**Wind-up hose water timer**

**Who needs it**
- Home gardeners who water with a sprinkler or a drip line and forget to turn the tap off.
- They want a timer that hangs on the tap all summer and needs no battery.

**What it must do**
- Run water for a set time, then shut it off unattended.
- Offer any time up to at least 90 minutes, and keep a long setting within 10%.
- Also let water run untimed.
- Close without a bang in the pipes.

**Water**
- Works from 1 to 6 bar, and survives surges to 8 bar.
- Passes at least 12 L/min for 1 bar of pressure lost.
- Shuts off a drip line as well as a sprinkler.

**Fits**
- Tap and hose both have 3/4-11.5 NH threads to ASME B1.20.7: pitch 2.209 mm; male major diameter at most 26.99 mm, minor at most 24.1 mm; female minor at least 24.37 mm.
- It must go on the tap without turning the whole timer.

**Size and handling**
- At most 120 mm along the pipe, 70 mm across it and 90 mm high.
- At most 0.3 kg, since it hangs on the tap.
- Winding takes at most 1 N m.
- Survives a hard twist of 3 N m at either end of its travel.

**Surroundings**
- Outdoors in sun and spray; drained and stored before frost.

**Business**
- 200,000 a year.
- Factory cost of at most $5, for a shelf price near $20.

---

**What the water asks of a small spring**

The clockwork has to shut a valve against 6 bar, so I start with that force. For 12 L/min I want a seat about 12 mm in bore. Its area is 113 mm², so at 6 bar the water pushes with 68 N. A plain valve that closes against the flow needs a spring stronger than that, and a cam has to carry the spring for the whole run. At a cam radius of 9 mm and a friction of 0.1, the drag is 68 × 9 × 0.1 = 61 N mm, a large share of what a hand-sized mainspring gives. A valve that closes with the flow avoids this, but slams.

I let the water do the work instead. A diaphragm lies on the seat, with inlet water bled behind it through a 0.8 mm hole. A small head closes a 3.4 mm vent in its middle. When a 2 mm rod pushes the head away, the vent, 2.8 mm across at its narrowest, leaves 3.0 mm² round the rod, against 0.5 mm² in the bleed hole. The pressure behind falls, and the diaphragm lifts 1.8 mm. Opening takes 4 N of spring plus 9.1 mm² × 0.6 MPa = 5.5 N, so 9.5 N in all. Once open, the cam carries about 7 N and loses only 6 N mm.

The diaphragm is EPDM, moulded in its shut shape, so it already lies on the seat when a drip line gives little flow to close it. A 17 mm stainless disc inside keeps pressure from pushing the pad into the bore.

**Valve below, clock above**

The movement needs a base 57.7 mm across, and the valve's cap is 36.4 mm at its narrowest. Side by side they take 94 mm, which breaks the 70 mm width. In line with the pipe, the 14 mm hose thread and 20.6 mm nut bring them to 129 mm, against 120 mm allowed. So I stack them, with the valve under the port axis and the movement inside the dial. The timer comes to 107.9 mm long, 62.4 mm wide and 79.5 mm high.

The body is black ABS. Its 2 mm outer wall alone holds about 12.6 cm³, which is 13 g in ABS and 107 g in brass, a third of the mass allowance. Brass would also need its bores, seat and threads machined, and the $5 leaves little room for that. The mould parts on the port axis, so its halves form the male thread, and slides core the ports. Dial and cover are ASA, for the sun.

**A clock that turns with its dial**

Cam and mainspring turn round a central post 9 mm across. A frame that stood still could be held only through that post. I do the opposite: the frame turns with the dial, and one gear in the middle stands still. The mainspring drives the frame back, and the first pinion rolls round the standing gear.

I spread 120 minutes over 288°, or 12° for each 5-minute tick. The train is 38:8 and then 56:7 three times, 2432:1. In 0.8 of a turn, a 16-tooth escape wheel passes 0.8 × 2432 × 16 = 31,130 teeth, or 4.3 a second.

A hairspring balance would keep better time, but adds a delicate piece and its adjustment. With 10% allowed and $5 to spend, I chose a lever that throws a steel inertia disc to and fro. The model still has it, but the check below rules it out. Its rate follows roughly the root of the torque, so the torque has to stay level. A preloaded mainspring gives 160 N mm fully wound and 137 at rest. Cam, seals and bearings take about 30, which leaves 130 falling to 107. The root of that ratio is 0.91, or about 5% either side of the mean. An eccentric bearing at the lever trims each movement.

**Winding past a train that can't be hurried**

In winding, the standing gear must slip. Two stamped springs, one part used twice, pinch it near its rim at a radius of 10.0 mm. I estimate 132 N. On two faces, the gear slips at 2 × 132 × 10.0 × 0.08 = 211 N mm, or 317 N mm at a friction of 0.12. Both are above the 130 N mm it must hold. Winding then takes 317 + 160 + 30 N mm, about 0.51 N m.

If the user turns the dial back early, the train bears that slip torque. In a tight stack it may reach 500 N mm, which puts up to 16 N on the second wheel's upper pivot. With a lever of 5.3 mm on a 1.7 mm staff, that is about 175 MPa: too much for nylon, but under the 205 MPa or so at which even annealed 304 stainless steel yields. The staff can't grow, because the third wheel passes it with 0.27 mm to spare. So this wheel is glass-filled nylon moulded over a steel staff. The third and fourth wheels and the escape wheel are acetal with moulded pivots.

**One notch for shut, timed and manual**

The ring under the acetal cam base has one notch with two ramps. At rest, 12° past the scale's end, the rod stands in the notch with 0.9 mm to spare. Turned forward, the cam opens the valve and the clock runs. Turned back 36°, it opens the valve too, but a stop lever takes the mainspring's drive away, so water runs until the dial is returned by hand. Coming home, the rod rises along the ramp over the last 21° of the scale, about 9 minutes, so the valve closes slowly.

**Joints, threads and spray**

The swivel nut turns behind the flange of a spigot, which is welded ultrasonically into the body. Both are ABS, as the weld needs. The moulding shop open to me has no unscrewing or collapsing core, so the nut is moulded with a plain bore and threaded on a lathe. Moulded at 24.6 mm, the bore would open with its draft to 24.9 mm at the mouth, 0.1 mm over the standard. So it's moulded at 24.0 to 24.3 mm and turned parallel to 24.6 mm before threading. The nut is 20.6 mm long, because at 19.5 mm its washer seat would lie only 12.4 mm deep, against the standard's 13.5. The strainer washer, O-rings, clip and screws are bought.

An O-ring seals the rod. Another on the sleeve and a folded silicone membrane keep spray out of the movement, and a 2.5 mm drain runs through deck and cover.

**Order of assembly**

The spigot goes through the nut and is welded. The rod's O-ring and the sleeve with its shaft go on from above; diaphragm, rod, spring and cap from below. Fitted half a turn round, the cap would hold its boss out of reach of the cover's screw, so a key on the body lets it seat one way only. The valve can then be air-tested before any clockwork is added. Next come the sleeve O-ring, cam base, arbor and preloaded mainspring, then lower plate, clutch and clip. The wheels stand in the lower plate while the top plate's funnels find their pivots. The lower plate's studs are heat staked over it and the rate is set. Membrane, dial, cover and strainer finish it.

**Check against the brief**

- **Size:** met, 107.9 × 62.4 × 79.5 mm.
- **Mass:** estimated at 0.12 to 0.2 kg; to be weighed.
- **Time range:** met from the first tick, 5 minutes, up to 120. Below about 9 minutes the valve opens only partly, but at that tick the cam still holds the rod 1.5 mm down. Less the 0.4 mm gap at the vent, the diaphragm lifts 1.1 mm and opens π × 12 × 1.1 = 41 mm² at the seat. With window and strainer that acts like 28 mm², or 14 L/min at 1 bar; to be measured. Missed below about 4 minutes, where the flow starts under 12 L/min because the valve is already closing slowly. Does the buyer accept that for such short runs?
- **Accuracy within 10%:** missed on my estimate, and the weakest point. Without a hairspring, the rate depends on the oil: I estimate 111 minutes for a full run at a friction of 0.1 and 143 at 0.19, which is outside the limit. Every movement must be trimmed, but that only centres the spread, at 16 / 127 = 13% either way. A hairspring balance must replace the lever and its disc; its room, cost and timekeeping are to be worked out and tested.
- **Untimed running:** met, by the manual position: 36° back, the rod is past the ramp, which ends at 33°, and fully down.
- **Flow:** window (52 mm²), strainer (59) and seat (68) in series act like 34 mm². At 1 bar, 0.6 × 34 mm² × 14.1 m/s gives 17 L/min; to be measured.
- **Pressure:** at 8 bar the cap pulls at most 153 N on each screw, about 3 MPa in the body's threads. Whole valve to be tested, also at 1 bar.
- **Quiet closing and drip lines:** to be tested.
- **Winding:** 0.51 N m as worked, perhaps 0.74 in a tight stack while the cam pushes the rod down its ramp; to be tested.
- **3 N m twist:** 120 N on the cam base's lug gives 9.5 MPa in shear and about 23 MPa in bending. The body's stop is to be tested.
- **Threads:** met in pitch, 25.4 / 11.5 = 2.209 mm, in the nut's minor diameter, turned to 24.6 mm against at least 24.37, and in the male major, 26.9 mm against at most 26.99. The male minor is drawn at its limit, 24.1 mm, which leaves nothing for moulding scatter, so that root must be made smaller. Its washer seat lies 20.6 − 4.4 − 0.1 − 2.6 = 13.5 mm deep, as the standard asks.
- **Sun and spray:** to be tested. So is draining before frost, as the cap's chamber lies below its vent.
- **Cost:** not costed. The moulded body, snap-on dial and shared clutch stamping serve it; threading the nut on a lathe and adding a hairspring work against it. The price, and the machine time for 200,000 a year, are to be worked out before release.

One more point stays open. A loose clutch stack leaves little reserve, about 150 N mm at a friction of 0.08 against the 130 it must hold. Closer thickness limits for the stack must be worked out before release.

I haven't yet put the balance into the model that follows, and that holds up its release.

design.py (build123d, millimetres) builds the pieces and their assembly, and ends with product, the parts list, where each made piece names the folder of its shop programs. Its other words: bodies: what moves as one, the first standing still; joins: how the copies of a body hold; joints: a tree, each at 0 in the pose drawn; holds_by: the pair that keeps a setting, or hand, or load; flexible: thin and springy; stops: copies that meet at the end of a range; couples: gears, screws, belts and cables; followers: pushed along until they touch; springs: their two ends; order: each copy with the way it comes from, and how far; show: about six seconds of the product at work; set: formed after fitting; bends: pressed aside as the other moves; yearly: how many are made in a year; spec: the ratings, loads, sizes and flows of such a product. Part 1 of 2:

FILE: design.py
"""Wind-up hose water timer: a clockwork in the dial works a pilot-operated diaphragm valve."""
from math import acos, asin, atan2, cos, degrees, pi, radians, sin, tan

from build123d import *


WALL, DRAFT = 2, 0.6
SLOPE = tan(radians(DRAFT))
CUT = Mode.SUBTRACT
FROM_LEFT = (Align.MIN, Align.CENTER)

# Hose threads, 3/4-11.5 NH to ASME B1.20.7
PITCH, THREAD_FLAT = 25.4 / 11.5, 0.3
MALE_MAJOR, MALE_MINOR = 26.9, 24.1
FEMALE_MAJOR, FEMALE_MINOR = 27.3, 24.6

# Body; heights from the port axis
BODY_R, RIM_R, BODY_UP, BODY_DOWN = 31, 30.8, 17.5, 16
ROOM_R = RIM_R - WALL
OUTLET_END, THREAD_END, NECK_D, COLLAR_L, PILOT_L = 50, 36, 23, 1.9, 2.4
INLET_END, INLET_D, INLET_RIB_H, INLET_RIB_W = 37, 24, 1.2, 2
POINTER_X, POINTER_W, POINTER_TOP = 34, 7.5, 25
ARROW_L, ARROW_W, ARROW_HEAD_L, ARROW_HEAD_W, ARROW_RISE = 19.5, 3.8, 6, 6.8, 0.4
TUBE_D, INLET_BORE, OUTLET_BORE, MOUTH_D = 17.5, 12.8, 11.6, 19
SOCKET_D, SOCKET_DEPTH = 20, 6
PAD_Z, ROOF_Z, SEAT_Z, FACE_Z = 10, 6, -10.5, -10.2
SEAT_BORE, SEAT_D, CHAMBER_D, CHAMBER_WALL, WINDOW_W = 12, 15.4, 25, 3.7, 11
BOSS_D, PILOT_D, CLEAR_D = 6.2, 2.4, 3.2  # for 2.9 tapping screws
CAP_SCREWS = [(x, y) for x in (-8.5, 8.5) for y in (-16, 16)]
CAP_KEY_X, CAP_KEY_D = 17, 3  # lets the cap seat one way only
FOOT_SCREW_Y = 16
FOOT_SCREWS = [(0, -FOOT_SCREW_Y), (0, FOOT_SCREW_Y)]
END_STOP_AT, END_STOP_HALF, END_STOP_R, REST_R, REST_HALF, REST_GAP, RIB_T = 90, 7, 23.6, 21, 25, 0.6, 1.5
DRAIN, DRAIN_D = (13, 13), 2.5  # lets spray out through deck and cover

# Bottom cover, swivel nut and strainer
COVER_H, COVER_FOOT_R, COVER_BAND = 16, 25.5, 3.5
LAP_R, LAP_H, LAP_PLAY, WELL_D = 29.8, 1.8, 0.2, 6.5
AXIS_Z = COVER_H + BODY_DOWN
NUT_X, NUT_L, NUT_R, NUT_HUB_R, NUT_HUB_L, NUT_CONE_L = INLET_END + 0.3, 20.6, 15.8, 12.5, 1.3, 1.7
NUT_RIBS, NUT_RIB_R, NUT_RIB_W, NUT_RIB_START, NUT_RIB_END, NUT_TURN = 6, 18.2, 3.6, 3.3, 18, 18
FLUTE_STEP, FLUTE_R, FLUTE_END_R, FLUTE_L = 10.5, 1.7, 0.9, 13
NUT_FLOOR, RECESS_Z, RECESS_W, RECESS_D, NUT_FILLET, NUT_STOCK = 4.4, 6.8, 4, 27.4, 0.8, 0.3
FLANGE_D, FLANGE_T, SPIGOT_BORE, WELD_RIDGE, WELD_PLAY = 24.2, 2.6, 15, 0.4, 0.1
SPIGOT_X = INLET_END - SOCKET_DEPTH
SPIGOT_L = NUT_X + NUT_FLOOR + 0.1 + WELD_RIDGE - SPIGOT_X
WASHER_D, WASHER_BORE, WASHER_T = 25.5, 16, 3
MESH_T, MESH_RIM_Z, MESH_PITCH, MESH_HOLE = 0.3, 2, 1.1, 0.7
WASHER_X = SPIGOT_X + SPIGOT_L + FLANGE_T

# Dial: 120 minutes over 288 degrees, wound clockwise; it comes to rest OFF degrees past the scale's end, and manual lies behind that
DIAL_Z, DIAL_H, DIAL_TOP_R, SHOULDER_R, SHOULDER_H = AXIS_Z + BODY_UP + 0.8, 29.2, 20.2, 30.7, 19
TICK_STEP, TICKS, OFF, MANUAL = 12, 24, 12, 36
TRAVEL = OFF + TICK_STEP * TICKS
WOUND = OFF + 249
TICK_R, SHORT_TICK, LONG_TICK, TICK_W, TICK_DEPTH = 20.8, 3, 4.5, 0.5, 0.5
HOLLOWS, HOLLOW_R, HOLLOW_LINE = 12, 9, [(30.8, 12.5), (27.4, 22.3)]
GROOVE_STEP, GROOVE_R, GROOVE_LINE = 3.4, 0.7, [(30.8, 16), (28.4, 21.5)]
KEYS_AT, KEY_W, KEY_R = (0, 60, 120, 180, 240, 310), 4, 30  # uneven, so the dial goes on one way only
BARBS, BARB_AT, BARB_SPAN, BARB_H, VENT_AT = 3, 22, 16, 0.5, 90

# Valve, dry: the rod is down, and the diaphragm lies on its seat until water lifts it; heights from the body's clamping face
VALVE_X, VALVE_Z = -9, AXIS_Z + FACE_Z
LIFT, VENT_GAP = 1.8, 0.4
STROKE = LIFT + VENT_GAP
PAD_TOP, PAD_T, VENT_D, BLEED_D = SEAT_Z - FACE_Z, 3.5, 3.4, 0.8
CORE_D, CORE_BORE, CORE_T, CORE_SKIN, CORE_KEY_R, CORE_KEY_D = 17, 2.8, 1, 0.8, 4.5, 2
CORE_Z = PAD_TOP - PAD_T + CORE_SKIN
WEB_T, ROLL_R, ROLL_INSIDE, BEAD_R, BEAD_W, BEAD_H, BEAD_SQUEEZE = 0.8, 10.3, 0.9, 13.1, 1.8, 2.2, 0.4
CAP_T, CAP_WEB, CAP_R, CAP_SKIRT, CAP_DEPTH, DISH_R, DISH_Z, TOWER_R, SPRING_SEAT = 8, 4, 18.2, 1.2, 17, 11.4, -7, 4.5, -15.2
SPRING_D, SPRING_WIRE, SPRING_COILS, SPRING_FREE, SPRING_L = 6, 0.5, 6, 15.5, 6  # 4 N shut, 5.2 N open
SPRING_GUIDE_D = SPRING_D - 2 * SPRING_WIRE - 0.4
ROD_D, ROD_L, ROD_HOLE, ROD_HEAD_D, ROD_HEAD_T = 2, 32, 2.2, 3.2, 1
HEAD_R, HEAD_CONE_H = 3.5, 2
HEAD_CONE_Z = PAD_TOP - PAD_T - STROKE - (SPRING_SEAT + SPRING_L) - (HEAD_R - VENT_D / 2)
ROD_Z = VALVE_Z + SPRING_SEAT + SPRING_L
CORD, GLAND_W, GLAND_H, REGISTER = 1.5, 1.2, 2, 0.8  # the rod's greased O-ring is squeezed by a fifth
SPRAY_CORD, SPRAY_GLAND_W, SPRAY_GLAND_H = 2, 1.7, 2.3  # the sleeve's, of greased 50 Shore NBR, only keeps spray out, and drags with about 10 N mm

# Sleeve, cam base and mainspring
FOOT_Z, FOOT_T, FOOT_R, FOOT_W, POST_D, KEYWAY_R = AXIS_Z + PAD_Z, 2, 11, 10, 9, 3.35
BASE_Z, JOURNAL_D, HUB_R = ROD_Z + ROD_L, 9.2, 7.3
CAM_W, NOTCH_DEPTH, NOTCH_HALF, NOTCH_FLAT = 2, 3.1, 33, 1  # greased; it shuts at the scale's end, and at rest the rod has 0.9 to follow the rubber
FLOOR_TOP, BASE_H, BASE_R, WELL_R, BRIM_Z, BRIM_T, BRIM_R = 4.6, 11.2, 26.6, 24.9, 7.6, 1.4, 28.85
PLATE_KEYS_AT, PLATE_KEY_R, PLATE_KEY_W = (100, 240, 340), 23.7, 2
GATE_FLAT = 0.6  # depth of a flat on a rim, behind which the gate's vestige stays
ARBOR_Z, ARBOR_H, ARBOR_R, ARBOR_T, ARBOR_HUB_R = BASE_Z + FLOOR_TOP, 6.3, 11, 1.2, 6.4
DOG_HALF, STOP_AT, STOP_HALF, STOP_R, DRUM_R = 15, 90, 7.5, 14.5, 10.4
RIBBON_T, RIBBON_W, COIL_R, COIL_PITCH, HALF_COILS, HOOK_R, HOOK_TAIL = 0.4, 5, 11, 0.75, 25, 1.8, 1.5
WOUND_TORQUE = 157  # N mm as it stands, 137 at rest and 160 fully wound, greased; cam, seal and bearings take about 30
COIL_Z = ARBOR_Z + ARBOR_T + 0.1 + RIBBON_W / 2
COIL_RADII = [COIL_R + k * COIL_PITCH / 2 for k in range(HALF_COILS)]
INNER_HOOK = COIL_RADII[0] - COIL_PITCH / 4 - HOOK_R
OUTER_HOOK = COIL_RADII[-1] + COIL_PITCH / 4 + HOOK_R
MEMBRANE_BEAD = 2.9  # squeezed by a sixth between cam base and dial

# Movement; heights from the top of the lower plate
PLATE_T, PLATE_R, TOP_T, TOP_RIM_T = 1.5, 25.4, 1.8, 1.2
TRAIN_Z, TRAIN_H = BASE_Z + BASE_H + PLATE_T, 11.2
TOP_Z = TRAIN_Z + TRAIN_H
PILLAR_R, PILLAR_D = 23.8, 2.6
STUD_D, STUD_PROUD, PILLAR_STAKE, DISC_STAKE = 1.5, 1.8, (2.8, 0.6), (3.3, 0.4)
STUD_SLOT_L, STUD_SLOT_W = 1.8, 1.6  # radial slots take up the scatter of the studs' spacing, and still centre and key the piece
MAIN_MODULE, MAIN_TEETH, MAIN_PINION, MODULE, WHEEL_TEETH, PINION_TEETH, SHIFT = 0.6, 38, 8, 0.4, 56, 7, 0.5  # 2432 to 1
GEAR_T, WHEEL_T = 3, 1.2
LEVELS = [5.9 + 1.8 * k for k in range(3)]
STAFF_D, PIVOT_PLAY, PIVOT_L, END_FLOAT, LEAD_IN_D = 1.7, 0.15, 1.4, 0.3, 2.6  # pivots, teeth and pallets have clock oil
STAFF_GRIP, THIRD_STAFF_D = 4, 1.85  # the first two staffs bear the clutch's slip: one is steel, the other as thick as its pinion's roots
STAFF_HUB_D, STAFF_HUB_Z = 6, 4.5  # the second wheel grips its staff in a hub above the main gear
DIMPLE_X, DIMPLE_D, DIMPLE_DEPTH = 2.6, 1.6, 0.4  # keeps the second wheel's gate clear of the third wheel
STEEL_STAFF_Z = LEVELS[0] + WHEEL_T - STAFF_GRIP
SLEEVE_PLAY = 0.2  # of the lower plate, which turns on the sleeve
LOWER_HOLES, TOP_HOLES = (2.2, 1.2, 1.2, 1, 1), (1.3, 1.2, 1.2, 1, 1)
ESCAPE_TEETH, ESCAPE_R, ESCAPE_ROOT, ESCAPE_LAND = 16, 10, 8.1, 0.3  # 4.3 teeth a second give 120 minutes
LEVER_REACH, PALLET_X, PALLET_Y, PALLET_D, SWING = 11.4, 2.5, 4.7, 0.9, 11
LEVER_Z, LEVER_T, LEVER_L, LEVER_W = LEVELS[1], 0.9, 8.6, 11
DISC_Z, DISC_T, DISC_TURN, DISC_STUD_R, DISC_HUB_W = LEVER_Z + LEVER_T, 1.5, 30, 3.8, 4.8
LOBE_R, LOBE_L, LOBE_W, LOBE_SLANT, WAIST_W, BANK_R, BANK_D = 14, 7.6, 4, -55, 2.4, 9.5, 2
BUSH_D, BUSH_H, BUSH_FLANGE_D, BUSH_FLANGE_T, BUSH_OFFSET = 4.5, 3, 6, 1.2, 0.3
BUSH_HOLE, BUSH_TIGHT, LAND_HALF = 4.7, 0.1, 15
SHAFT_D, SHAFT_HEX, SHAFT_FLATS, SHAFT_TOP_D = 5, 7, 4, 3
GEAR_BORE, DISC_BORE = SHAFT_D + 0.1, STAFF_D + 0.05
CLIP_SHAFT_D, GROOVE_D, GROOVE_W = 4, 3.2, 0.65  # for a DIN 6799 clip, in a round length above the flats
CLUTCH_T, CLUTCH_W, CLUTCH_HUB, CLUTCH_SLOT, CLUTCH_SLOT_R = 0.5, 19, 3.6, (SHAFT_D + 0.6, SHAFT_FLATS + 0.06), 1.5
WING_L, WING_TIP_W, WING_TIP_R, WING_BEND, WING_BEND_R = 6.3, 3, 1, 4, 2
WING_SET = 6.5  # degrees that the wings are bent further than they sit: two springs give 130 N over 1.4 of travel; greased, the main gear slips at 210 to 320 N mm
WING_DROP = WING_BEND_R * (1 - cos(radians(WING_BEND))) + WING_L * sin(radians(WING_BEND))
CLUTCH_SEAT, CLUTCH_WELL_Z, CLUTCH_WELL_R = -0.2, -0.5, 10.7  # the lower spring lies on the sleeve, in a well of the lower plate
GEAR_Z = CLUTCH_SEAT + CLUTCH_T + WING_DROP
CLUTCH_Z = TRAIN_Z + GEAR_Z + GEAR_T + WING_DROP
CLIP_Z = CLUTCH_Z + CLUTCH_T
SHAFT_STEPS = [z - FOOT_Z for z in (TRAIN_Z + CLUTCH_SEAT - 0.5, CLIP_Z, TOP_Z - 2 * END_FLOAT, TOP_Z + TOP_T)]


def polar(r, angle):
    return Vector(r, 0).rotate(Axis.Z, angle)


def bearing(a, b):
    return degrees(atan2(b.Y - a.Y, b.X - a.X))


# The staffs of the three wheels, the escape wheel and the lever stand on one circle
TRAIN_R = MAIN_MODULE * (MAIN_TEETH + MAIN_PINION) / 2
MESH_STEP = 2 * degrees(asin(MODULE * (WHEEL_TEETH + PINION_TEETH) / 4 / TRAIN_R))
LEVER_STEP = 2 * degrees(asin(LEVER_REACH / 2 / TRAIN_R))
STAFFS = [polar(TRAIN_R, a) for a in (0, MESH_STEP, 2 * MESH_STEP, 3 * MESH_STEP, 3 * MESH_STEP + LEVER_STEP)]
LEVER_TURN = bearing(STAFFS[4], STAFFS[3])
BUSH_AT = STAFFS[4] + polar(BUSH_OFFSET, LEVER_TURN + 90)
PILLARS_AT = (MESH_STEP / 2, 2.5 * MESH_STEP, 215, 300)  # two stand between the wheels' rims


def peg(d, z0, z1):
    """A drafted round, d across at z0, that narrows toward z1."""
    return Solid.make_cone(d / 2, d / 2 - SLOPE * abs(z1 - z0), abs(z1 - z0), Plane((0, 0, z0), x_dir=(1, 0, 0), z_dir=(0, 0, z1 - z0)))


def turned(*section, rounds=(), plane=Plane.XZ, axis=Axis.Z):
    """A half section of (radius, height) points, revolved; `rounds` lists (point's number, radius)."""
    with BuildPart() as shape:
        with BuildSketch(plane) as half:
            Polygon(*section, align=None)
            for k, radius in rounds:
                fillet(half.vertices().sort_by_distance(section[k])[0], radius)
        revolve(axis=axis)
    return shape.part


def port(*section):
    """A half section of (x, radius) points, revolved about the port axis."""
    return turned(*section, plane=Plane.XY, axis=Axis.X)


def sector(r0, r1, start, end):
    with BuildSketch() as shape:
        with BuildLine():
            outer = CenterArc((0, 0), r1, start, end - start)
            inner = CenterArc((0, 0), r0, start, end - start)
            Line(inner @ 0, outer @ 0)
            Line(inner @ 1, outer @ 1)
        make_face()
    return shape.sketch


def radial(r, angles):
    return Locations(*[Rot(0, 0, a) * Pos(r, 0) for a in angles])


def hose_thread(major, minor, start, turns):
    """The 60 degree ridge of a right-hand hose thread, a turn at a time from the height `start` up."""
    inner = minor / 2 - 0.2
    half = THREAD_FLAT / 2 + (major / 2 - inner) * tan(radians(30))
    with BuildPart() as turn:
        with BuildLine() as lead:
            Helix(PITCH, PITCH, major / 2)
        with BuildSketch(Plane.XZ):
            Polygon((major / 2, -THREAD_FLAT / 2), (inner, -half), (inner, half), (major / 2, THREAD_FLAT / 2), align=None)
        sweep(path=lead.line, is_frenet=True)
    return [Pos(0, 0, start + k * PITCH) * turn.part for k in range(turns)]


def flank(module, teeth, shift):
    """A 20 degree involute flank, with backlash and a long addendum, as (radius, degrees from the tooth's middle): root, foot, base, middle, tip."""
    pitch_r, press = module * teeth / 2, radians(20)
    base_r = pitch_r * cos(press)
    root_r = pitch_r - module * (min(1.2 - shift, 1.25) + 0.45)
    tip_r = pitch_r + module * min(1.2 + shift, 1.25)
    foot_r = root_r + 0.35 * module
    start_r = max(base_r, foot_r)
    half = (pi / 2 + 2 * shift * tan(press) - (0.08 if shift > 0 else 0.22)) / teeth + tan(press) - press
    rolls = [(r, acos(min(base_r / r, 1))) for r in (foot_r, start_r, 0.6 * start_r + 0.4 * tip_r, tip_r)]
    return [(root_r, 180 / teeth), *[(r, degrees(half - tan(a) + a)) for r, a in rolls]]


def gear(module, teeth, shift):
    """A gear's outline, with round roots."""
    (root, gap), (foot, low), (base, _), (mid, middle), (tip, high) = flank(module, teeth, shift)
    edges = []
    for k in range(teeth):
        at = 360 * k / teeth
        for side in (-1, 1):
            edges.append(Edge.make_three_point_arc(polar(base, at + side * low), polar(mid, at + side * middle), polar(tip, at + side * high)))
            if base > foot:
                edges.append(Edge.make_line(polar(foot, at + side * low), polar(base, at + side * low)))
        edges.append(Edge.make_line(polar(tip, at - high), polar(tip, at + high)))
        edges.append(Edge.make_three_point_arc(polar(foot, at + low), polar(root, at + gap), polar(foot, at + 2 * gap - low)))
    return Face(Wire(edges))


def inlet_bore():
    return port((-0.5, 0), (-0.5, INLET_BORE / 2 - 0.3), (SPIGOT_X - 5, INLET_BORE / 2), (SPIGOT_X, SPIGOT_BORE / 2),
                (SPIGOT_X, SOCKET_D / 2 - SLOPE * SOCKET_DEPTH), (INLET_END, SOCKET_D / 2), (INLET_END, 0))


def outlet_bore():
    return port((VALVE_X, 0), (VALVE_X, OUTLET_BORE / 2 - 0.25), (3 - BODY_R, OUTLET_BORE / 2), (-1 - BODY_R, MOUTH_D / 2 - 0.2),
                (-OUTLET_END, MOUTH_D / 2), (-OUTLET_END, 0))

def make_body():
    """Origin: where the port axis crosses the dial's axis. It parts on the plane z = 0."""
    crest, root, length = MALE_MAJOR / 2, MALE_MINOR / 2, OUTLET_END - THREAD_END
    with BuildPart() as outlet:
        add(turned((0, 0), (crest - 0.5, 0), (crest - 0.1, 0.4), (crest - 0.1, COLLAR_L), (root, COLLAR_L + 0.7),
                   (root, length - 0.4), (root - 0.4, length), (0, length)))
        for turn in hose_thread(MALE_MAJOR, MALE_MINOR, PITCH / 2, 5):
            add(turn)
        add(turned((crest + 1, length - PILOT_L - 1.8), (crest + 1, length), (root + 0.05, length), (root + 0.05, length - PILOT_L)), mode=CUT)
    with BuildPart() as arrow:
        tail, neck, barb, shaft = ARROW_L / 2, ARROW_HEAD_L - ARROW_L / 2, ARROW_HEAD_W / 2, ARROW_W / 2
        with BuildSketch(Plane.XZ):
            Polygon((-tail, 0), (neck, -barb), (neck + 0.1, -shaft), (tail, -shaft), (tail + 0.1, 0), (tail, shaft), (neck + 0.1, shaft), (neck, barb), align=None)
        extrude(amount=BODY_R + 1)
        face = BODY_R + ARROW_RISE
        add(turned((ROOM_R, -5), (face - 0.1, -5), (face, 0), (face - 0.1, 5), (ROOM_R, 5)), mode=Mode.INTERSECT)
    with BuildPart() as pointer:
        half = POINTER_W / 2
        with BuildSketch(Plane.YZ.offset(ROOM_R)):
            Polygon((-half - 0.2, 0), (half + 0.2, 0), (half, BODY_UP + 1.5), (0.3, POINTER_TOP), (-0.3, POINTER_TOP), (-half, BODY_UP + 1.5), align=None)
        extrude(amount=POINTER_X - ROOM_R + 1)
        add(turned((ROOM_R, 0), (POINTER_X + 0.2, 0), (POINTER_X, BODY_UP), (POINTER_X - 0.7, POINTER_TOP), (BODY_R + 0.5, POINTER_TOP),
                   (BODY_R + 0.4, BODY_UP), (ROOM_R, BODY_UP)), mode=Mode.INTERSECT)
    with BuildPart() as body:
        bottom = -BODY_DOWN - LAP_H
        add(turned((0, bottom), (LAP_R, bottom), (LAP_R, -BODY_DOWN), (RIM_R, -BODY_DOWN), (BODY_R, 0), (RIM_R, BODY_UP), (0, BODY_UP)))
        add(port((-THREAD_END, 0), (-THREAD_END, NECK_D / 2), (0, NECK_D / 2), (0, INLET_D / 2), (INLET_END, INLET_D / 2), (INLET_END, 0)))
        add(Plane((-THREAD_END, 0, 0), x_dir=(0, 1, 0), z_dir=(-1, 0, 0)) * outlet.part)
        with BuildSketch(Plane.YZ.offset(INLET_END)):
            with PolarLocations(INLET_D / 2 + INLET_RIB_H / 2 - 0.3, 4):
                Trapezoid(INLET_RIB_W, INLET_RIB_H + 0.6, 80, rotation=-90)
        extrude(amount=-INLET_D / 2)
        add([arrow.part, pointer.part])
        for end, deck in ((BODY_UP, WALL / 2), (bottom, -WALL / 2)):  # hollow on both sides of a deck
            add(turned((0, end), (0, deck), (ROOM_R - 0.2, deck), (ROOM_R, end), rounds=[(2, 0.6)]), mode=CUT)
        with Locations((VALVE_X, 0)):  # ring chamber, seat and the cap's bosses
            add(peg(CHAMBER_D + 2 * CHAMBER_WALL, 0, FACE_Z))
            add(peg(CHAMBER_D, FACE_Z, -WALL / 2), mode=CUT)
            add([peg(SEAT_D, 0, SEAT_Z), peg(SEAT_BORE + 2 * WALL, 0, PAD_Z)])
            with Locations(*CAP_SCREWS):
                add(peg(BOSS_D, 0, FACE_Z))
                add(peg(PILOT_D, FACE_Z, -0.7), mode=CUT)
            with Locations((CAP_KEY_X, 0)):
                add(peg(CAP_KEY_D, 0, FACE_Z))
        add(port((-ROOM_R - 0.3, 0), (-ROOM_R - 0.3, TUBE_D / 2), (ROOM_R + 0.3, TUBE_D / 2), (ROOM_R + 0.3, 0)))
        with Locations(*FOOT_SCREWS):
            add(peg(BOSS_D, 0, PAD_Z))
            add(peg(PILOT_D, PAD_Z, 1.5), mode=CUT)
        with BuildSketch():  # the dial's boxed end stop, and four rests that bear the cam base when the dial is pushed
            with Locations(Rot(0, 0, END_STOP_AT)):
                add(sector(END_STOP_R - 0.2, ROOM_R + 0.8, -END_STOP_HALF - 0.3, END_STOP_HALF + 0.3))
                add(sector(END_STOP_R + RIB_T, BODY_R, 3.5 - END_STOP_HALF, END_STOP_HALF - 3.5), mode=CUT)
            with PolarLocations(0, 4, 45):
                add(sector(REST_R, REST_R + RIB_T, -REST_HALF, REST_HALF))
        extrude(amount=BASE_Z + NOTCH_DEPTH - REST_GAP - AXIS_Z, taper=DRAFT)
        with BuildSketch(Plane.XY.offset(-TUBE_D / 2)):  # the window from the inlet to the ring chamber
            with Locations((VALVE_X, 0)):
                Circle(CHAMBER_D / 2 - 0.1)
                Circle(SEAT_D / 2 + 0.05, mode=CUT)
                Rectangle(CHAMBER_D, WINDOW_W, align=FROM_LEFT, mode=Mode.INTERSECT)
        extrude(amount=TUBE_D / 2, taper=DRAFT, mode=CUT)
        add([inlet_bore(), outlet_bore()], mode=CUT)
        with Locations((VALVE_X, 0)):
            add(peg(SEAT_BORE, SEAT_Z, ROOF_Z), mode=CUT)
        with Locations((VALVE_X, 0, PAD_Z)):  # gland for a 2 x 1.5 O-ring
            CounterBoreHole(ROD_HOLE / 2, ROD_D / 2 + GLAND_W, GLAND_H + REGISTER, PAD_Z - ROOF_Z + 1)
        with Locations(DRAIN):
            Hole(DRAIN_D / 2)
    return body.part


def make_cover():
    """Origin: the middle of its underside."""
    band, lap, well = COVER_H - COVER_BAND, COVER_H - LAP_H - LAP_PLAY, VALVE_Z - CAP_DEPTH
    with BuildPart() as cover:
        add(turned((0, 0), (COVER_FOOT_R, 0), (BODY_R - 0.05, band), (BODY_R, COVER_H), (LAP_R + LAP_PLAY, COVER_H), (LAP_R + LAP_PLAY, lap), (BODY_R - WALL, lap),
                   (BODY_R - WALL - 0.05, band + 0.4), (COVER_FOOT_R - 1.3, WALL), (0, WALL), rounds=[(1, 3), (2, 5), (8, 1)]))
        add(peg(WELL_D + 2 * WALL, WALL / 2, well))  # the screw's well
        add([peg(WELL_D, 0, well - WALL), peg(CLEAR_D, well, 0)], mode=CUT)
        with Locations(DRAIN):
            add(peg(DRAIN_D, WALL, 0), mode=CUT)
    return cover.part


def scoop(radius, low, high):
    """A round cutter whose deepest line runs from (r, z) `low` to `high`."""
    along = Vector(high[0] - low[0], 0, high[1] - low[1]).normalized()
    start = Vector(low[0], 0, low[1]) + Vector(along.Z, 0, -along.X) * radius - along * 3
    return Solid.make_cylinder(radius, 18, Plane(start, x_dir=(0, 1, 0), z_dir=along))


def make_dial():
    """Origin: the middle of its rim, with the position of rest on x, between two ticks."""
    inside, brim = BODY_R - WALL, BASE_Z + BRIM_Z - DIAL_Z
    cone = (DIAL_H - SHOULDER_H) / (SHOULDER_R - DIAL_TOP_R)
    long_ticks = [-MANUAL, -OFF / 2, OFF / 2, *range(OFF + 3 * TICK_STEP, TRAVEL + 1, 3 * TICK_STEP)]
    short_ticks = [OFF + k * TICK_STEP for k in range(TICKS) if k % 3]
    with BuildPart() as dial:
        add(turned((BODY_R, 0), (SHOULDER_R, SHOULDER_H), (DIAL_TOP_R, DIAL_H), (0, DIAL_H), (0, DIAL_H - WALL), (DIAL_TOP_R - 0.8, DIAL_H - WALL),
                   (inside - 2.5, SHOULDER_H + 1.3), (inside - 0.1, SHOULDER_H - 5), (inside + 0.05, 0), rounds=[(1, 8), (2, 1.2), (5, 2), (6, 4)]))
        with BuildSketch(*[Plane.XZ.rotated((0, 0, BARB_AT + k * 360 / BARBS)) for k in range(BARBS)]):  # short barbs snap under the cam base's brim
            Polygon((inside + 0.1, 0), (inside + 0.1, brim + 0.1), (inside - BARB_H, brim - 0.25), (inside - BARB_H, brim - 0.5), align=None)
        revolve(axis=Axis.Z, revolution_arc=BARB_SPAN)
        with PolarLocations(0, HOLLOWS, OFF + 180 / HOLLOWS):
            add(scoop(HOLLOW_R, *HOLLOW_LINE), mode=CUT)
        for k in (-1, 0, 1):
            with PolarLocations(0, HOLLOWS, OFF + k * GROOVE_STEP):
                add(scoop(GROOVE_R, *GROOVE_LINE), mode=CUT)
        floor = DIAL_H - cone * (TICK_R - DIAL_TOP_R) - 1.4 * TICK_DEPTH
        for length, angles in ((LONG_TICK, long_ticks), (SHORT_TICK, short_ticks)):
            with BuildSketch(*[Plane.XZ.rotated((0, 0, a)) for a in angles]):
                Polygon((TICK_R, floor), (TICK_R + length, floor - cone * length), (TICK_R + length + 1, floor - cone * length), (TICK_R, floor + 1), align=None)
            extrude(amount=TICK_W / 2, both=True, mode=CUT)
        for width, height, angles in ((KEY_W + 0.2, brim + BRIM_T + 0.15, KEYS_AT), (1.5, 9, [VENT_AT])):  # keyways and the membrane's vent
            with BuildSketch():
                with radial(KEY_R - 3, angles):
                    Rectangle(3, width, align=FROM_LEFT)
            extrude(amount=height, taper=DRAFT, mode=CUT)
    return dial.part


def make_nut(threaded=True):
    """Origin: the middle of its rear face; the mouth looks up z."""
    neck, mouth = SOCKET_D / 2 + 0.1, FEMALE_MINOR / 2 + 1.4
    bore = FEMALE_MINOR / 2 - (0 if threaded else NUT_STOCK)  # moulded narrow and drafted, then turned parallel down to the floor
    lip = bore + (0 if threaded else 0.15)
    with BuildPart() as rib:
        with BuildSketch(Plane.XY.offset(NUT_RIB_END)) as end:
            with Locations((NUT_R - 2, 0)):
                Rectangle(NUT_RIB_R - NUT_R + 2, NUT_RIB_W, align=FROM_LEFT)
            fillet(end.vertices().sort_by(Axis.X)[-2:], 1.3)
        extrude(amount=NUT_RIB_START - NUT_RIB_END, taper=1)
        fillet(rib.edges().group_by(Axis.Z)[0].filter_by_position(Axis.X, NUT_R - 0.5, NUT_RIB_R), 0.8)
        extrude(rib.faces().sort_by(Axis.Z)[-1], amount=1.4, taper=35)
    with BuildPart() as nut:
        add(turned((neck, 0), (NUT_HUB_R, 0), (NUT_HUB_R + 0.05, NUT_HUB_L), (NUT_R - 0.16, NUT_HUB_L + NUT_CONE_L), (NUT_R, NUT_RIB_END), (NUT_R - 0.6, NUT_L),
                   (mouth, NUT_L), (lip, NUT_L - mouth + lip), (bore, NUT_FLOOR), (neck + 0.05, NUT_FLOOR), rounds=[(2, 1), (3, 1), (8, NUT_FILLET)], plane=Plane.YZ))
        with PolarLocations(0, NUT_RIBS):
            add(rib.part)
        for k in (-1.5, -0.5, 0.5, 1.5):  # four flutes between two ribs run out toward the mouth
            with PolarLocations(NUT_R + FLUTE_END_R, NUT_RIBS, 180 / NUT_RIBS + k * FLUTE_STEP):
                add(Solid.make_cone(FLUTE_R, FLUTE_END_R, FLUTE_L, Plane.XY.offset(NUT_HUB_L + 0.5)), mode=CUT)
        if threaded:  # the washer's recess gives the lathe tool its run-out, for want of an unscrewing core
            add(turned((0, RECESS_Z), (RECESS_D / 2, RECESS_Z), (RECESS_D / 2, RECESS_Z + RECESS_W), (0, RECESS_Z + RECESS_W), rounds=[(1, NUT_FILLET)]), mode=CUT)
            for turn in hose_thread(FEMALE_MAJOR, FEMALE_MINOR, RECESS_Z + RECESS_W - PITCH, 6):
                add(turn, mode=CUT)
    return nut.part


def make_spigot():
    # Origin: the tip of the ridge that the ultrasonic weld melts; it is a slip fit in its socket
    bore, r, top = SPIGOT_BORE / 2, SOCKET_D / 2 - SLOPE * SOCKET_DEPTH - WELD_PLAY, SPIGOT_L + FLANGE_T
    ridge = [((bore + r) / 2 + dr, z) for dr, z in ((-0.5, WELD_RIDGE), (-0.1, 0), (0.1, 0), (0.5, WELD_RIDGE))]
    with BuildPart() as spigot:
        add(turned((bore, WELD_RIDGE), *ridge, (r, WELD_RIDGE), (r + SLOPE * SPIGOT_L, SPIGOT_L), (FLANGE_D / 2, SPIGOT_L), (FLANGE_D / 2, top), (bore + SLOPE * top, top),
                   rounds=[(6, 0.3), (7, NUT_FILLET - 0.2)]))
    return spigot.part


def mesh_rim():
    """The edge of the mesh, over which the washer is moulded."""
    inner, outer, low = WASHER_BORE / 2 - MESH_T, WASHER_BORE / 2 + 1.5, MESH_RIM_Z - MESH_T
    return turned((inner, low), (outer, low), (outer, MESH_RIM_Z), (inner, MESH_RIM_Z))


def make_washer():
    """The rubber rim of a bought strainer washer for 3/4-11.5 NH couplings."""
    with BuildPart() as washer:
        with BuildSketch():
            Circle(WASHER_D / 2)
            Circle(WASHER_BORE / 2, mode=CUT)
        extrude(amount=WASHER_T)
        with BuildSketch(Plane.XY.offset(1)):  # three tabs hold it behind the nut's thread
            with PolarLocations(RECESS_D / 2 - 1.5, 3):
                Circle(1.5)
        extrude(amount=WASHER_T - 1)
        add(mesh_rim(), mode=CUT)
    return washer.part


def make_mesh():
    # The strainer washer's stainless dome
    r = WASHER_BORE / 2
    with BuildPart() as mesh:
        with BuildSketch(Plane.XZ):
            with Locations((0, MESH_RIM_Z)):
                add(sector(r - MESH_T, r, 0, 90))
        revolve(axis=Axis.Z)
        with BuildSketch():
            with Locations(*[p for p in GridLocations(MESH_PITCH, MESH_PITCH, 14, 14).locations if p.position.length < r - MESH_PITCH]):
                Rectangle(MESH_HOLE, MESH_HOLE)
        extrude(amount=WASHER_BORE, mode=CUT)
        add(mesh_rim())
    return mesh.part


def make_diaphragm_core():
    # Origin: the middle of its underside. Moulded into the diaphragm, it carries the pressure across the seat
    with BuildPart() as core:
        with BuildSketch():
            Circle(CORE_D / 2)
            Circle(CORE_BORE / 2, mode=CUT)
            with PolarLocations(CORE_KEY_R, 4):
                Circle(CORE_KEY_D / 2, mode=CUT)
        extrude(amount=CORE_T)
    return core.part


def make_diaphragm():
    # Origin: the valve's axis in the clamping face. Moulded shut, in 50 Shore; the vent in its pad is larger than the bleed hole in its fold
    pad, rim, edge = ROLL_R - ROLL_INSIDE, ROLL_R + ROLL_INSIDE, BEAD_R + BEAD_W
    with BuildPart() as diaphragm:
        with BuildSketch(Plane.XZ):
            with Locations((ROLL_R, -WEB_T)):
                add(sector(ROLL_INSIDE, ROLL_INSIDE + WEB_T, 0, 180))
            Polygon((VENT_D / 2, PAD_TOP), (VENT_D / 2, PAD_TOP - PAD_T), (pad, PAD_TOP - PAD_T), (pad, PAD_TOP), align=None)
            Polygon((rim, 0), (rim, -WEB_T), (BEAD_R, -WEB_T), (BEAD_R, -BEAD_H), (edge, -BEAD_H), (edge, 0), align=None)
        revolve(axis=Axis.Z)
        with Locations((0, ROLL_R)):
            Hole(BLEED_D / 2)
        with Locations((0, 0, CORE_Z)):
            add(make_diaphragm_core(), mode=CUT)
    return diaphragm.part


def make_cap():
    # Origin: the valve's axis in the face that meets the body. A deep rim carries the pressure to the screws
    lip, groove, floor = BEAD_R - 0.3, BEAD_R + BEAD_W + 0.7, BEAD_SQUEEZE - BEAD_H
    with BuildPart() as cap:
        add(turned((0, 0), (CAP_R, 0), (CAP_R - 0.1, -CAP_T), (CAP_R - 1.9, -CAP_T), (CAP_R - WALL, -CAP_WEB), (DISH_R + 2.2, -CAP_WEB), (DISH_R + 1.6, DISH_Z - 2.2),
                   (TOWER_R + 1.9, DISH_Z - 2.2), (TOWER_R + 1.7, -CAP_DEPTH), (0, -CAP_DEPTH), rounds=[(4, 0.8), (5, 0.8), (6, 1), (7, 0.8)]))
        with Locations(*CAP_SCREWS):
            add(peg(BOSS_D + 0.2, 0, -CAP_T))
        with BuildSketch():  # a skirt centres it on the body and shuts the bead in
            Circle(CAP_R)
            Circle(CHAMBER_D / 2 + CHAMBER_WALL, mode=CUT)
            with Locations(*CAP_SCREWS):
                Circle(BOSS_D / 2 + 0.3, mode=CUT)
            with Locations((CAP_KEY_X, 0)):  # a notch for the body's key
                Circle(CAP_KEY_D / 2 + 0.3, mode=CUT)
        extrude(amount=CAP_SKIRT)
        with Locations((-VALVE_X, 0)):  # boss for the cover's screw
            add(peg(BOSS_D, DISH_Z - 1.2, -CAP_DEPTH))
            add(peg(PILOT_D, -CAP_DEPTH, DISH_Z - 1.4), mode=CUT)
        add(turned((0, 0), (groove, 0), (groove, floor), (lip, floor), (lip, 0.1 - WEB_T), (DISH_R, 0.1 - WEB_T), (DISH_R - 0.4, DISH_Z), (TOWER_R + 0.1, DISH_Z),
                   (TOWER_R - 0.1, SPRING_SEAT), (0, SPRING_SEAT), rounds=[(6, 1), (8, 0.5)]), mode=CUT)
        with BuildSketch(Plane.XY.offset(SPRING_SEAT)):  # ribs guide the rod head and stop the diaphragm
            with PolarLocations(HEAD_R + 0.1, 4, 45):
                Rectangle(2.3, 1.4, align=FROM_LEFT)
        extrude(amount=PAD_TOP - PAD_T - LIFT - SPRING_SEAT, taper=DRAFT)
        add(peg(SPRING_GUIDE_D, SPRING_SEAT, SPRING_SEAT + 1))
        with Locations(*CAP_SCREWS):
            add(peg(CLEAR_D + 0.1, -CAP_T, 0), mode=CUT)
    return cap.part


def make_rod():
    # Origin: its headed end; the round tip runs on the cam
    with BuildPart() as rod:
        Cylinder(ROD_D / 2, ROD_L - ROD_D / 2, align=(Align.CENTER, Align.CENTER, Align.MIN))
        Cylinder(ROD_HEAD_D / 2, ROD_HEAD_T, align=(Align.CENTER, Align.CENTER, Align.MIN))
        with Locations((0, 0, ROD_L - ROD_D / 2)):
            Sphere(ROD_D / 2, arc_size1=0, align=None)
    return rod.part


def make_rod_head():
    # Origin: the spring's seat; it is moulded over the rod, and its cone shuts the vent
    guide, top = SPRING_GUIDE_D / 2, HEAD_CONE_Z + HEAD_CONE_H
    with BuildPart() as head:
        add(turned((0.9, 0), (1, -2.5), (guide - 0.1, -2.5), (guide, 0), (HEAD_R, 0), (HEAD_R, HEAD_CONE_Z), (HEAD_R - HEAD_CONE_H, top), (0.9, top)))
        add(make_rod(), mode=CUT)
    return head.part


def make_valve_spring():
    with BuildPart() as spring:
        with BuildSketch():
            Circle(SPRING_D / 2)
            Circle(SPRING_D / 2 - SPRING_WIRE, mode=CUT)
        extrude(amount=SPRING_L)
    return spring.part


def make_sleeve():
    # Origin: the middle of its foot, whose register closes the rod's gland; it is moulded over the main shaft
    top, keyway = TRAIN_Z + CLUTCH_SEAT - FOOT_Z, ARBOR_Z - FOOT_Z - END_FLOAT - 0.1
    with BuildPart() as sleeve:
        with BuildSketch():
            SlotCenterToCenter(2 * FOOT_SCREW_Y, FOOT_W, rotation=90)
            SlotCenterPoint((VALVE_X / 2, 0), (VALVE_X, 0), FOOT_W)
            Circle(FOOT_R)
        extrude(amount=FOOT_T)
        add([peg(2 * HUB_R, FOOT_T, BASE_Z - FOOT_Z - END_FLOAT), peg(POST_D, FOOT_T, top)])
        with BuildSketch(Plane.XY.offset(top)):  # a wide keyway gives the arbor its free travel
            add(sector(KEYWAY_R, POST_D, -DOG_HALF - 1, DOG_HALF + MANUAL + 4))
        extrude(amount=keyway - top, taper=DRAFT, mode=CUT)
        add(make_shaft(), mode=CUT)
        with Locations(*FOOT_SCREWS):
            Hole(CLEAR_D / 2)
        with Locations((VALVE_X, 0)):
            add(peg(ROD_D + 2 * GLAND_W - 0.15, 0, -REGISTER))
            Hole(ROD_HOLE / 2)
    return sleeve.part

def make_shaft():
    # Origin: under its hexagon head; it never turns
    flats, groove, pivot, top = SHAFT_STEPS
    with BuildPart() as shaft:
        add(turned((0, 0), (SHAFT_D / 2, 0), (SHAFT_D / 2, groove), (GROOVE_D / 2, groove), (GROOVE_D / 2, groove + GROOVE_W), (CLIP_SHAFT_D / 2, groove + GROOVE_W),
                   (CLIP_SHAFT_D / 2, pivot), (SHAFT_TOP_D / 2, pivot), (SHAFT_TOP_D / 2, top - 0.3), (SHAFT_TOP_D / 2 - 0.3, top), (0, top)))
        with BuildSketch():
            RegularPolygon(SHAFT_HEX / 2, 6, major_radius=False)
        extrude(amount=FOOT_T)
        with BuildSketch(Plane.XY.offset(flats)):
            Circle(SHAFT_D)
            Rectangle(2 * SHAFT_D, SHAFT_FLATS, mode=CUT)
        extrude(amount=groove - flats, mode=CUT)
    return shaft.part

def make_cam_base():
    # Origin: the middle of the cam's face, with the dial at rest
    cam_r, gland, rebate, plate_top = -VALVE_X, POST_D / 2 + SPRAY_GLAND_W, PLATE_R + 0.15, BASE_H + PLATE_T
    spare = (360 - TRAVEL - MANUAL) / 2
    lug_at, lug_half = END_STOP_AT - MANUAL - spare, spare - END_STOP_HALF
    with BuildPart() as cam:
        add(peg(2 * cam_r + CAM_W, NOTCH_DEPTH, 0))
        add(peg(2 * cam_r - CAM_W, 0, NOTCH_DEPTH), mode=CUT)
        with BuildSketch(Plane.YZ):
            half = cam_r * sin(radians(NOTCH_HALF))
            Polygon((-half, 0), (half, 0), (NOTCH_FLAT / 2, NOTCH_DEPTH), (-NOTCH_FLAT / 2, NOTCH_DEPTH), align=None)
        extrude(amount=-2 * cam_r, mode=CUT)
    with BuildPart() as base:
        add(turned((gland, 0), (HUB_R, 0), (HUB_R + 0.05, NOTCH_DEPTH), (BASE_R - 0.05, NOTCH_DEPTH), (BASE_R, BRIM_Z),
                   (BRIM_R, BRIM_Z), (BRIM_R, BRIM_Z + BRIM_T - 0.5), (BRIM_R - 0.4, BRIM_Z + BRIM_T), (BASE_R, BRIM_Z + BRIM_T), (BASE_R - 0.05, plate_top + 0.5),
                   (rebate, plate_top + 0.5), (rebate, BASE_H), (WELL_R, BASE_H), (WELL_R - 0.1, FLOOR_TOP),
                   (JOURNAL_D / 2, FLOOR_TOP), (JOURNAL_D / 2, SPRAY_GLAND_H), (gland, SPRAY_GLAND_H), rounds=[(13, 0.6)]))
        add(cam.part)
        with BuildSketch(Plane.XY.offset(NOTCH_DEPTH)):  # meets the body's end stop at 120 minutes and at manual
            add(sector(END_STOP_R, BASE_R - 0.1, lug_at - lug_half, lug_at + lug_half))
        extrude(amount=-3)
        with BuildSketch(Plane.XY.offset(FLOOR_TOP)):  # a ring under the mainspring, and the lug that ends the run
            Circle(STOP_R + 3.7)
            Circle(STOP_R + 2.5, mode=CUT)
            add(sector(ARBOR_R + 0.5, STOP_R, STOP_AT - 2 * STOP_HALF, STOP_AT - STOP_HALF))
        extrude(amount=ARBOR_T + 0.1)
        with Locations(polar(OUTER_HOOK, 180 + WOUND)):
            add(peg(2 * HOOK_R - RIBBON_T, FLOOR_TOP, BASE_H))
        with BuildSketch(Plane.XY.offset(FLOOR_TOP)):  # keys for the lower plate
            with radial(PLATE_KEY_R, PLATE_KEYS_AT):
                Rectangle(rebate + 0.3 - PLATE_KEY_R, PLATE_KEY_W, align=FROM_LEFT)
        extrude(amount=plate_top - FLOOR_TOP, taper=DRAFT)
        with BuildSketch(Plane.XY.offset(BRIM_Z)):  # keys for the dial
            with radial(KEY_R - 2.2, KEYS_AT):
                Rectangle(2, KEY_W, align=FROM_LEFT)
        extrude(amount=BRIM_T)
        split(bisect_by=Plane.XZ.offset(GATE_FLAT - BRIM_R))  # the gate's flat lies at the dial's vent, away from the barbs
    return base.part


def make_arbor():
    # Origin: the middle of its underside. It holds the mainspring's inner end and carries the stop lever
    bore = POST_D / 2 + 0.05
    with BuildPart() as arbor:
        add(turned((bore, 0), (ARBOR_R, 0), (ARBOR_R, ARBOR_T), (ARBOR_HUB_R, ARBOR_T), (ARBOR_HUB_R - 0.05, ARBOR_H), (bore + SLOPE * ARBOR_H, ARBOR_H)))
        with BuildSketch():
            add(sector(ARBOR_R - 1, STOP_R, STOP_AT - STOP_HALF, STOP_AT + STOP_HALF))
        extrude(amount=ARBOR_T)
        with BuildSketch():
            add(sector(KEYWAY_R + 0.15, bore + 1, -DOG_HALF, DOG_HALF))
        extrude(amount=ARBOR_H, taper=DRAFT)
        with BuildSketch(Plane.XY.offset(ARBOR_T)):  # the first coil lies on this drum
            add(sector(DRUM_R - 1.2, DRUM_R, 25, 340))
        extrude(amount=ARBOR_H - ARBOR_T, taper=DRAFT)
        with Locations((INNER_HOOK, 0)):
            add(peg(2 * HOOK_R - RIBBON_T, ARBOR_T, ARBOR_H))
    return arbor.part


def make_mainspring():
    # Origin: the middle of the coil. Half circles wind outward clockwise between two hooks
    with BuildPart() as spring:
        with BuildSketch():
            for k, r in enumerate(COIL_RADII):
                with Locations(((k % 2 - 0.5) * COIL_PITCH / 2, 0)):
                    add(sector(r - RIBBON_T / 2, r + RIBBON_T / 2, 180 - 180 * (k % 2), 360 - 180 * (k % 2)))
            with Locations((INNER_HOOK, 0), (-OUTER_HOOK, 0)):
                add(sector(HOOK_R - RIBBON_T / 2, HOOK_R + RIBBON_T / 2, 0, 180))
                with Locations((-HOOK_R, -HOOK_TAIL / 2)):
                    Rectangle(RIBBON_T, HOOK_TAIL)
        extrude(amount=RIBBON_W / 2, both=True)
    return spring.part


def stud(z, grip, head_d, head_h, staked):
    """A pointed stud on a face at the height z, before or after it is heat staked over a piece `grip` thick."""
    r, neck = STUD_D / 2, z + grip
    head = [(r, neck), (head_d / 2, neck), (head_d / 2 - 0.4, neck + head_h), (0, neck + head_h)]
    point = [(r, neck + STUD_PROUD - 0.5), (r - 0.4, neck + STUD_PROUD), (0, neck + STUD_PROUD)]
    return turned((0, z), (r, z), *(head if staked else point))


def make_lower_plate(staked=True):
    # Origin: the middle of its top face; its middle ring bears the cam's thrust against the lower clutch spring
    bore = POST_D / 2 - SLOPE * (TRAIN_Z - PLATE_T - FOOT_Z - FOOT_T) + SLEEVE_PLAY / 2
    with BuildPart() as plate:
        add(turned((bore, -PLATE_T), (PLATE_R, -PLATE_T), (PLATE_R, 0), (CLUTCH_WELL_R + 0.5, 0), (CLUTCH_WELL_R, CLUTCH_WELL_Z),
                   (bore + 1.3, CLUTCH_WELL_Z), (bore + 1.1, CLUTCH_SEAT), (bore, CLUTCH_SEAT)))
        split(bisect_by=Plane.XZ.offset(PLATE_R - GATE_FLAT), keep=Keep.BOTTOM)  # the gate's flat
        with BuildSketch():
            with radial(PLATE_KEY_R - 0.1, PLATE_KEYS_AT):
                Rectangle(3, PLATE_KEY_W + 0.1, align=FROM_LEFT)
        extrude(amount=-PLATE_T, mode=CUT)
        for at, d in zip(STAFFS, LOWER_HOLES):
            with Locations(at):
                Hole(d / 2)
        with radial(PILLAR_R, PILLARS_AT):  # the studs find the top plate before the pivots do
            add([peg(PILLAR_D, 0, TRAIN_H), stud(TRAIN_H, TOP_RIM_T, *PILLAR_STAKE, staked)])
    return plate.part


def pivot_hole(d, depth):
    """An upper pivot's hole, with the funnel that leads the pivot in."""
    return turned((0, 0), (LEAD_IN_D / 2, 0), (d / 2, (LEAD_IN_D - d) / 2), (d / 2, depth), (0, depth))


def make_top_plate():
    # Origin: the middle of its underside
    bore, bank = (SHAFT_TOP_D + PIVOT_PLAY) / 2, SWING + degrees(asin((WAIST_W + BANK_D) / 2 / BANK_R))
    with BuildPart() as plate:
        add(turned((bore, 0), (PLATE_R, 0), (PLATE_R, TOP_RIM_T), (PILLAR_R - 2, TOP_RIM_T), (PILLAR_R - 4, TOP_T), (bore, TOP_T)))
        for at, d in zip(STAFFS[:4], TOP_HOLES):
            with Locations(at):
                add(pivot_hole(d, TOP_T), mode=CUT)
        with Locations(*[STAFFS[4] - polar(BANK_R, LEVER_TURN + DISC_TURN + a) for a in (-bank, bank)]):  # the lever's banking posts
            add(peg(BANK_D + 0.04, 0, DISC_Z - TRAIN_H))
        with Locations(BUSH_AT):
            add(peg(BUSH_D + 3, TOP_T, BUSH_H))
        with BuildSketch():
            with Locations(BUSH_AT):
                Circle(BUSH_HOLE / 2)
                with PolarLocations(0, 3):  # three narrow lands give a little and grip the eccentric bearing
                    add(sector((BUSH_D - BUSH_TIGHT) / 2, BUSH_D, -LAND_HALF, LAND_HALF), mode=CUT)
            with radial(PILLAR_R, PILLARS_AT):
                SlotOverall(STUD_SLOT_L, STUD_SLOT_W)
        extrude(amount=BUSH_H, mode=CUT)
    return plate.part


def make_bush():
    # Origin: the middle of its underside. Pressed in from above and turned by its slot, it trims the pallets' depth and so the rate
    r, top = BUSH_D / 2, BUSH_H + BUSH_FLANGE_T
    with BuildPart() as bush:
        add(turned((0, 0), (r - 0.2, 0), (r, 0.4), (r, BUSH_H), (BUSH_FLANGE_D / 2, BUSH_H), (BUSH_FLANGE_D / 2, top), (0, top)))
        with Locations((0, -BUSH_OFFSET)):
            add(pivot_hole(TOP_HOLES[4], TOP_T + 2 * END_FLOAT), mode=CUT)
        with Locations((0, 0, top)):
            Box(1, BUSH_FLANGE_D, 1.4, mode=CUT)
    return bush.part


def staff(number, widest):
    """A moulded staff with a chamfered pivot at each end, drafted both ways from the height `widest`; its upper shoulder suits the funnel."""
    low, high = (LOWER_HOLES[number] - PIVOT_PLAY) / 2, (TOP_HOLES[number] - PIVOT_PLAY) / 2
    r, apex, tip = STAFF_D / 2, TRAIN_H - END_FLOAT + LEAD_IN_D / 2, TRAIN_H + TOP_T
    neck = r - SLOPE * (TRAIN_H - widest)
    return turned((0, -PIVOT_L), (low - 0.15, -PIVOT_L), (low, 0.15 - PIVOT_L), (low, 0), (low + 0.2, 0), (r - SLOPE * widest, 0.5), (r, widest),
                  (neck, apex - neck), (high, apex - high), (high, tip - 0.15), (high - 0.15, tip), (0, tip))


def steel_staff_section():
    r, pivot = STAFF_D / 2, (TOP_HOLES[0] - PIVOT_PLAY) / 2
    apex, tip = TRAIN_H - END_FLOAT + LEAD_IN_D / 2 - STEEL_STAFF_Z, TRAIN_H + TOP_T - STEEL_STAFF_Z
    return [(0, 0), (r, 0), (r, apex - r), (pivot, apex - pivot), (pivot, tip - 0.15), (pivot - 0.15, tip), (0, tip)]


def make_steel_staff():
    # Origin: its knurled end, over which the second wheel is moulded; its shoulder suits the funnel
    with BuildPart() as pin:
        add(turned(*steel_staff_section()))
    return pin.part


def make_wheel(number):
    # Wheels 0 to 2 of the train, each over its pinion. Origin: the lower pivot's shoulder
    level, foot = LEVELS[number], LEVELS[number - 1] - END_FLOAT if number else 0
    with BuildPart() as wheel:
        add(staff(number, level))
        with BuildSketch(Plane.XY.offset(level)):
            add(gear(MODULE, WHEEL_TEETH, -SHIFT))
        extrude(amount=WHEEL_T)
        with BuildSketch(Plane.XY.offset(level)):
            add(gear(MODULE, PINION_TEETH, SHIFT) if number else gear(MAIN_MODULE, MAIN_PINION, SHIFT))
        extrude(amount=foot - level)
        if number == 0:
            split(bisect_by=Plane.XY.offset(level + WHEEL_T), keep=Keep.BOTTOM)
            add(peg(STAFF_HUB_D, level, STAFF_HUB_Z))
            with Locations((0, 0, STEEL_STAFF_Z)):
                add(make_steel_staff(), mode=CUT)
            with Locations((DIMPLE_X, 0, level + WHEEL_T)):
                Hole(DIMPLE_D / 2, DIMPLE_DEPTH)
        if number == 1:
            add(peg(THIRD_STAFF_D, foot, 0.5))
    return wheel.part


def make_escape_wheel():
    # The star lies under its pinion. Origin: the lower pivot's shoulder
    step, level = 360 / ESCAPE_TEETH, LEVELS[0]
    tip, root = degrees(ESCAPE_LAND / 2 / ESCAPE_R), step / 2 - degrees(ESCAPE_LAND / 2 / ESCAPE_ROOT)
    tooth = [(ESCAPE_ROOT, -root), (ESCAPE_R, -tip), (ESCAPE_R, tip), (ESCAPE_ROOT, root)]
    with BuildPart() as wheel:
        add(staff(3, level))
        with BuildSketch(Plane.XY.offset(level)):
            Polygon(*[polar(r, k * step + a) for k in range(ESCAPE_TEETH) for r, a in tooth], align=None)
        extrude(amount=WHEEL_T)
        with BuildSketch(Plane.XY.offset(level)):
            add(gear(MODULE, PINION_TEETH, SHIFT))
        extrude(amount=LEVELS[2] + WHEEL_T - level)
    return wheel.part


def make_lever(staked=True):
    # Balanced about its staff, so that it beats alike in any position. Origin: the lower pivot's shoulder; x points to the escape wheel
    with BuildPart() as lever:
        add(staff(4, DISC_Z))
        with BuildSketch(Plane.XY.offset(LEVER_Z)):
            RectangleRounded(LEVER_L, LEVER_W, 1.5)
        extrude(amount=LEVER_T)
        with Locations((PALLET_X, -PALLET_Y), (PALLET_X, PALLET_Y)):
            add(peg(PALLET_D, LEVER_Z, LEVELS[0]))
        with PolarLocations(DISC_STUD_R, 2, DISC_TURN):
            add(stud(DISC_Z, DISC_T, *DISC_STAKE, staked))
    return lever.part


def make_disc():
    # The lever's inertia, cut away to two lobes so that little weight bears on the pivots; slanted, they swing inside the plates at any trim
    with BuildPart() as disc:
        with BuildSketch() as outline:
            Rectangle(2 * LOBE_R, WAIST_W)
            SlotCenterToCenter(2 * DISC_STUD_R, DISC_HUB_W)
            with PolarLocations(LOBE_R, 2):
                SlotOverall(LOBE_L, LOBE_W, rotation=LOBE_SLANT)
            fillet([v for v in outline.vertices() if abs(abs(v.Y) - WAIST_W / 2) < 0.01], 1)
            Circle(DISC_BORE / 2, mode=CUT)
            with PolarLocations(DISC_STUD_R, 2):
                SlotOverall(STUD_SLOT_L, STUD_SLOT_W, mode=CUT)
        extrude(amount=DISC_T)
    return disc.part


def make_main_gear():
    # Greased and loose on the shaft, it stands still between the two clutch springs while the movement rolls round it
    with BuildPart() as wheel:
        with BuildSketch():
            add(gear(MAIN_MODULE, MAIN_TEETH, -SHIFT))
            Circle(GEAR_BORE / 2, mode=CUT)
        extrude(amount=GEAR_T)
    return wheel.part
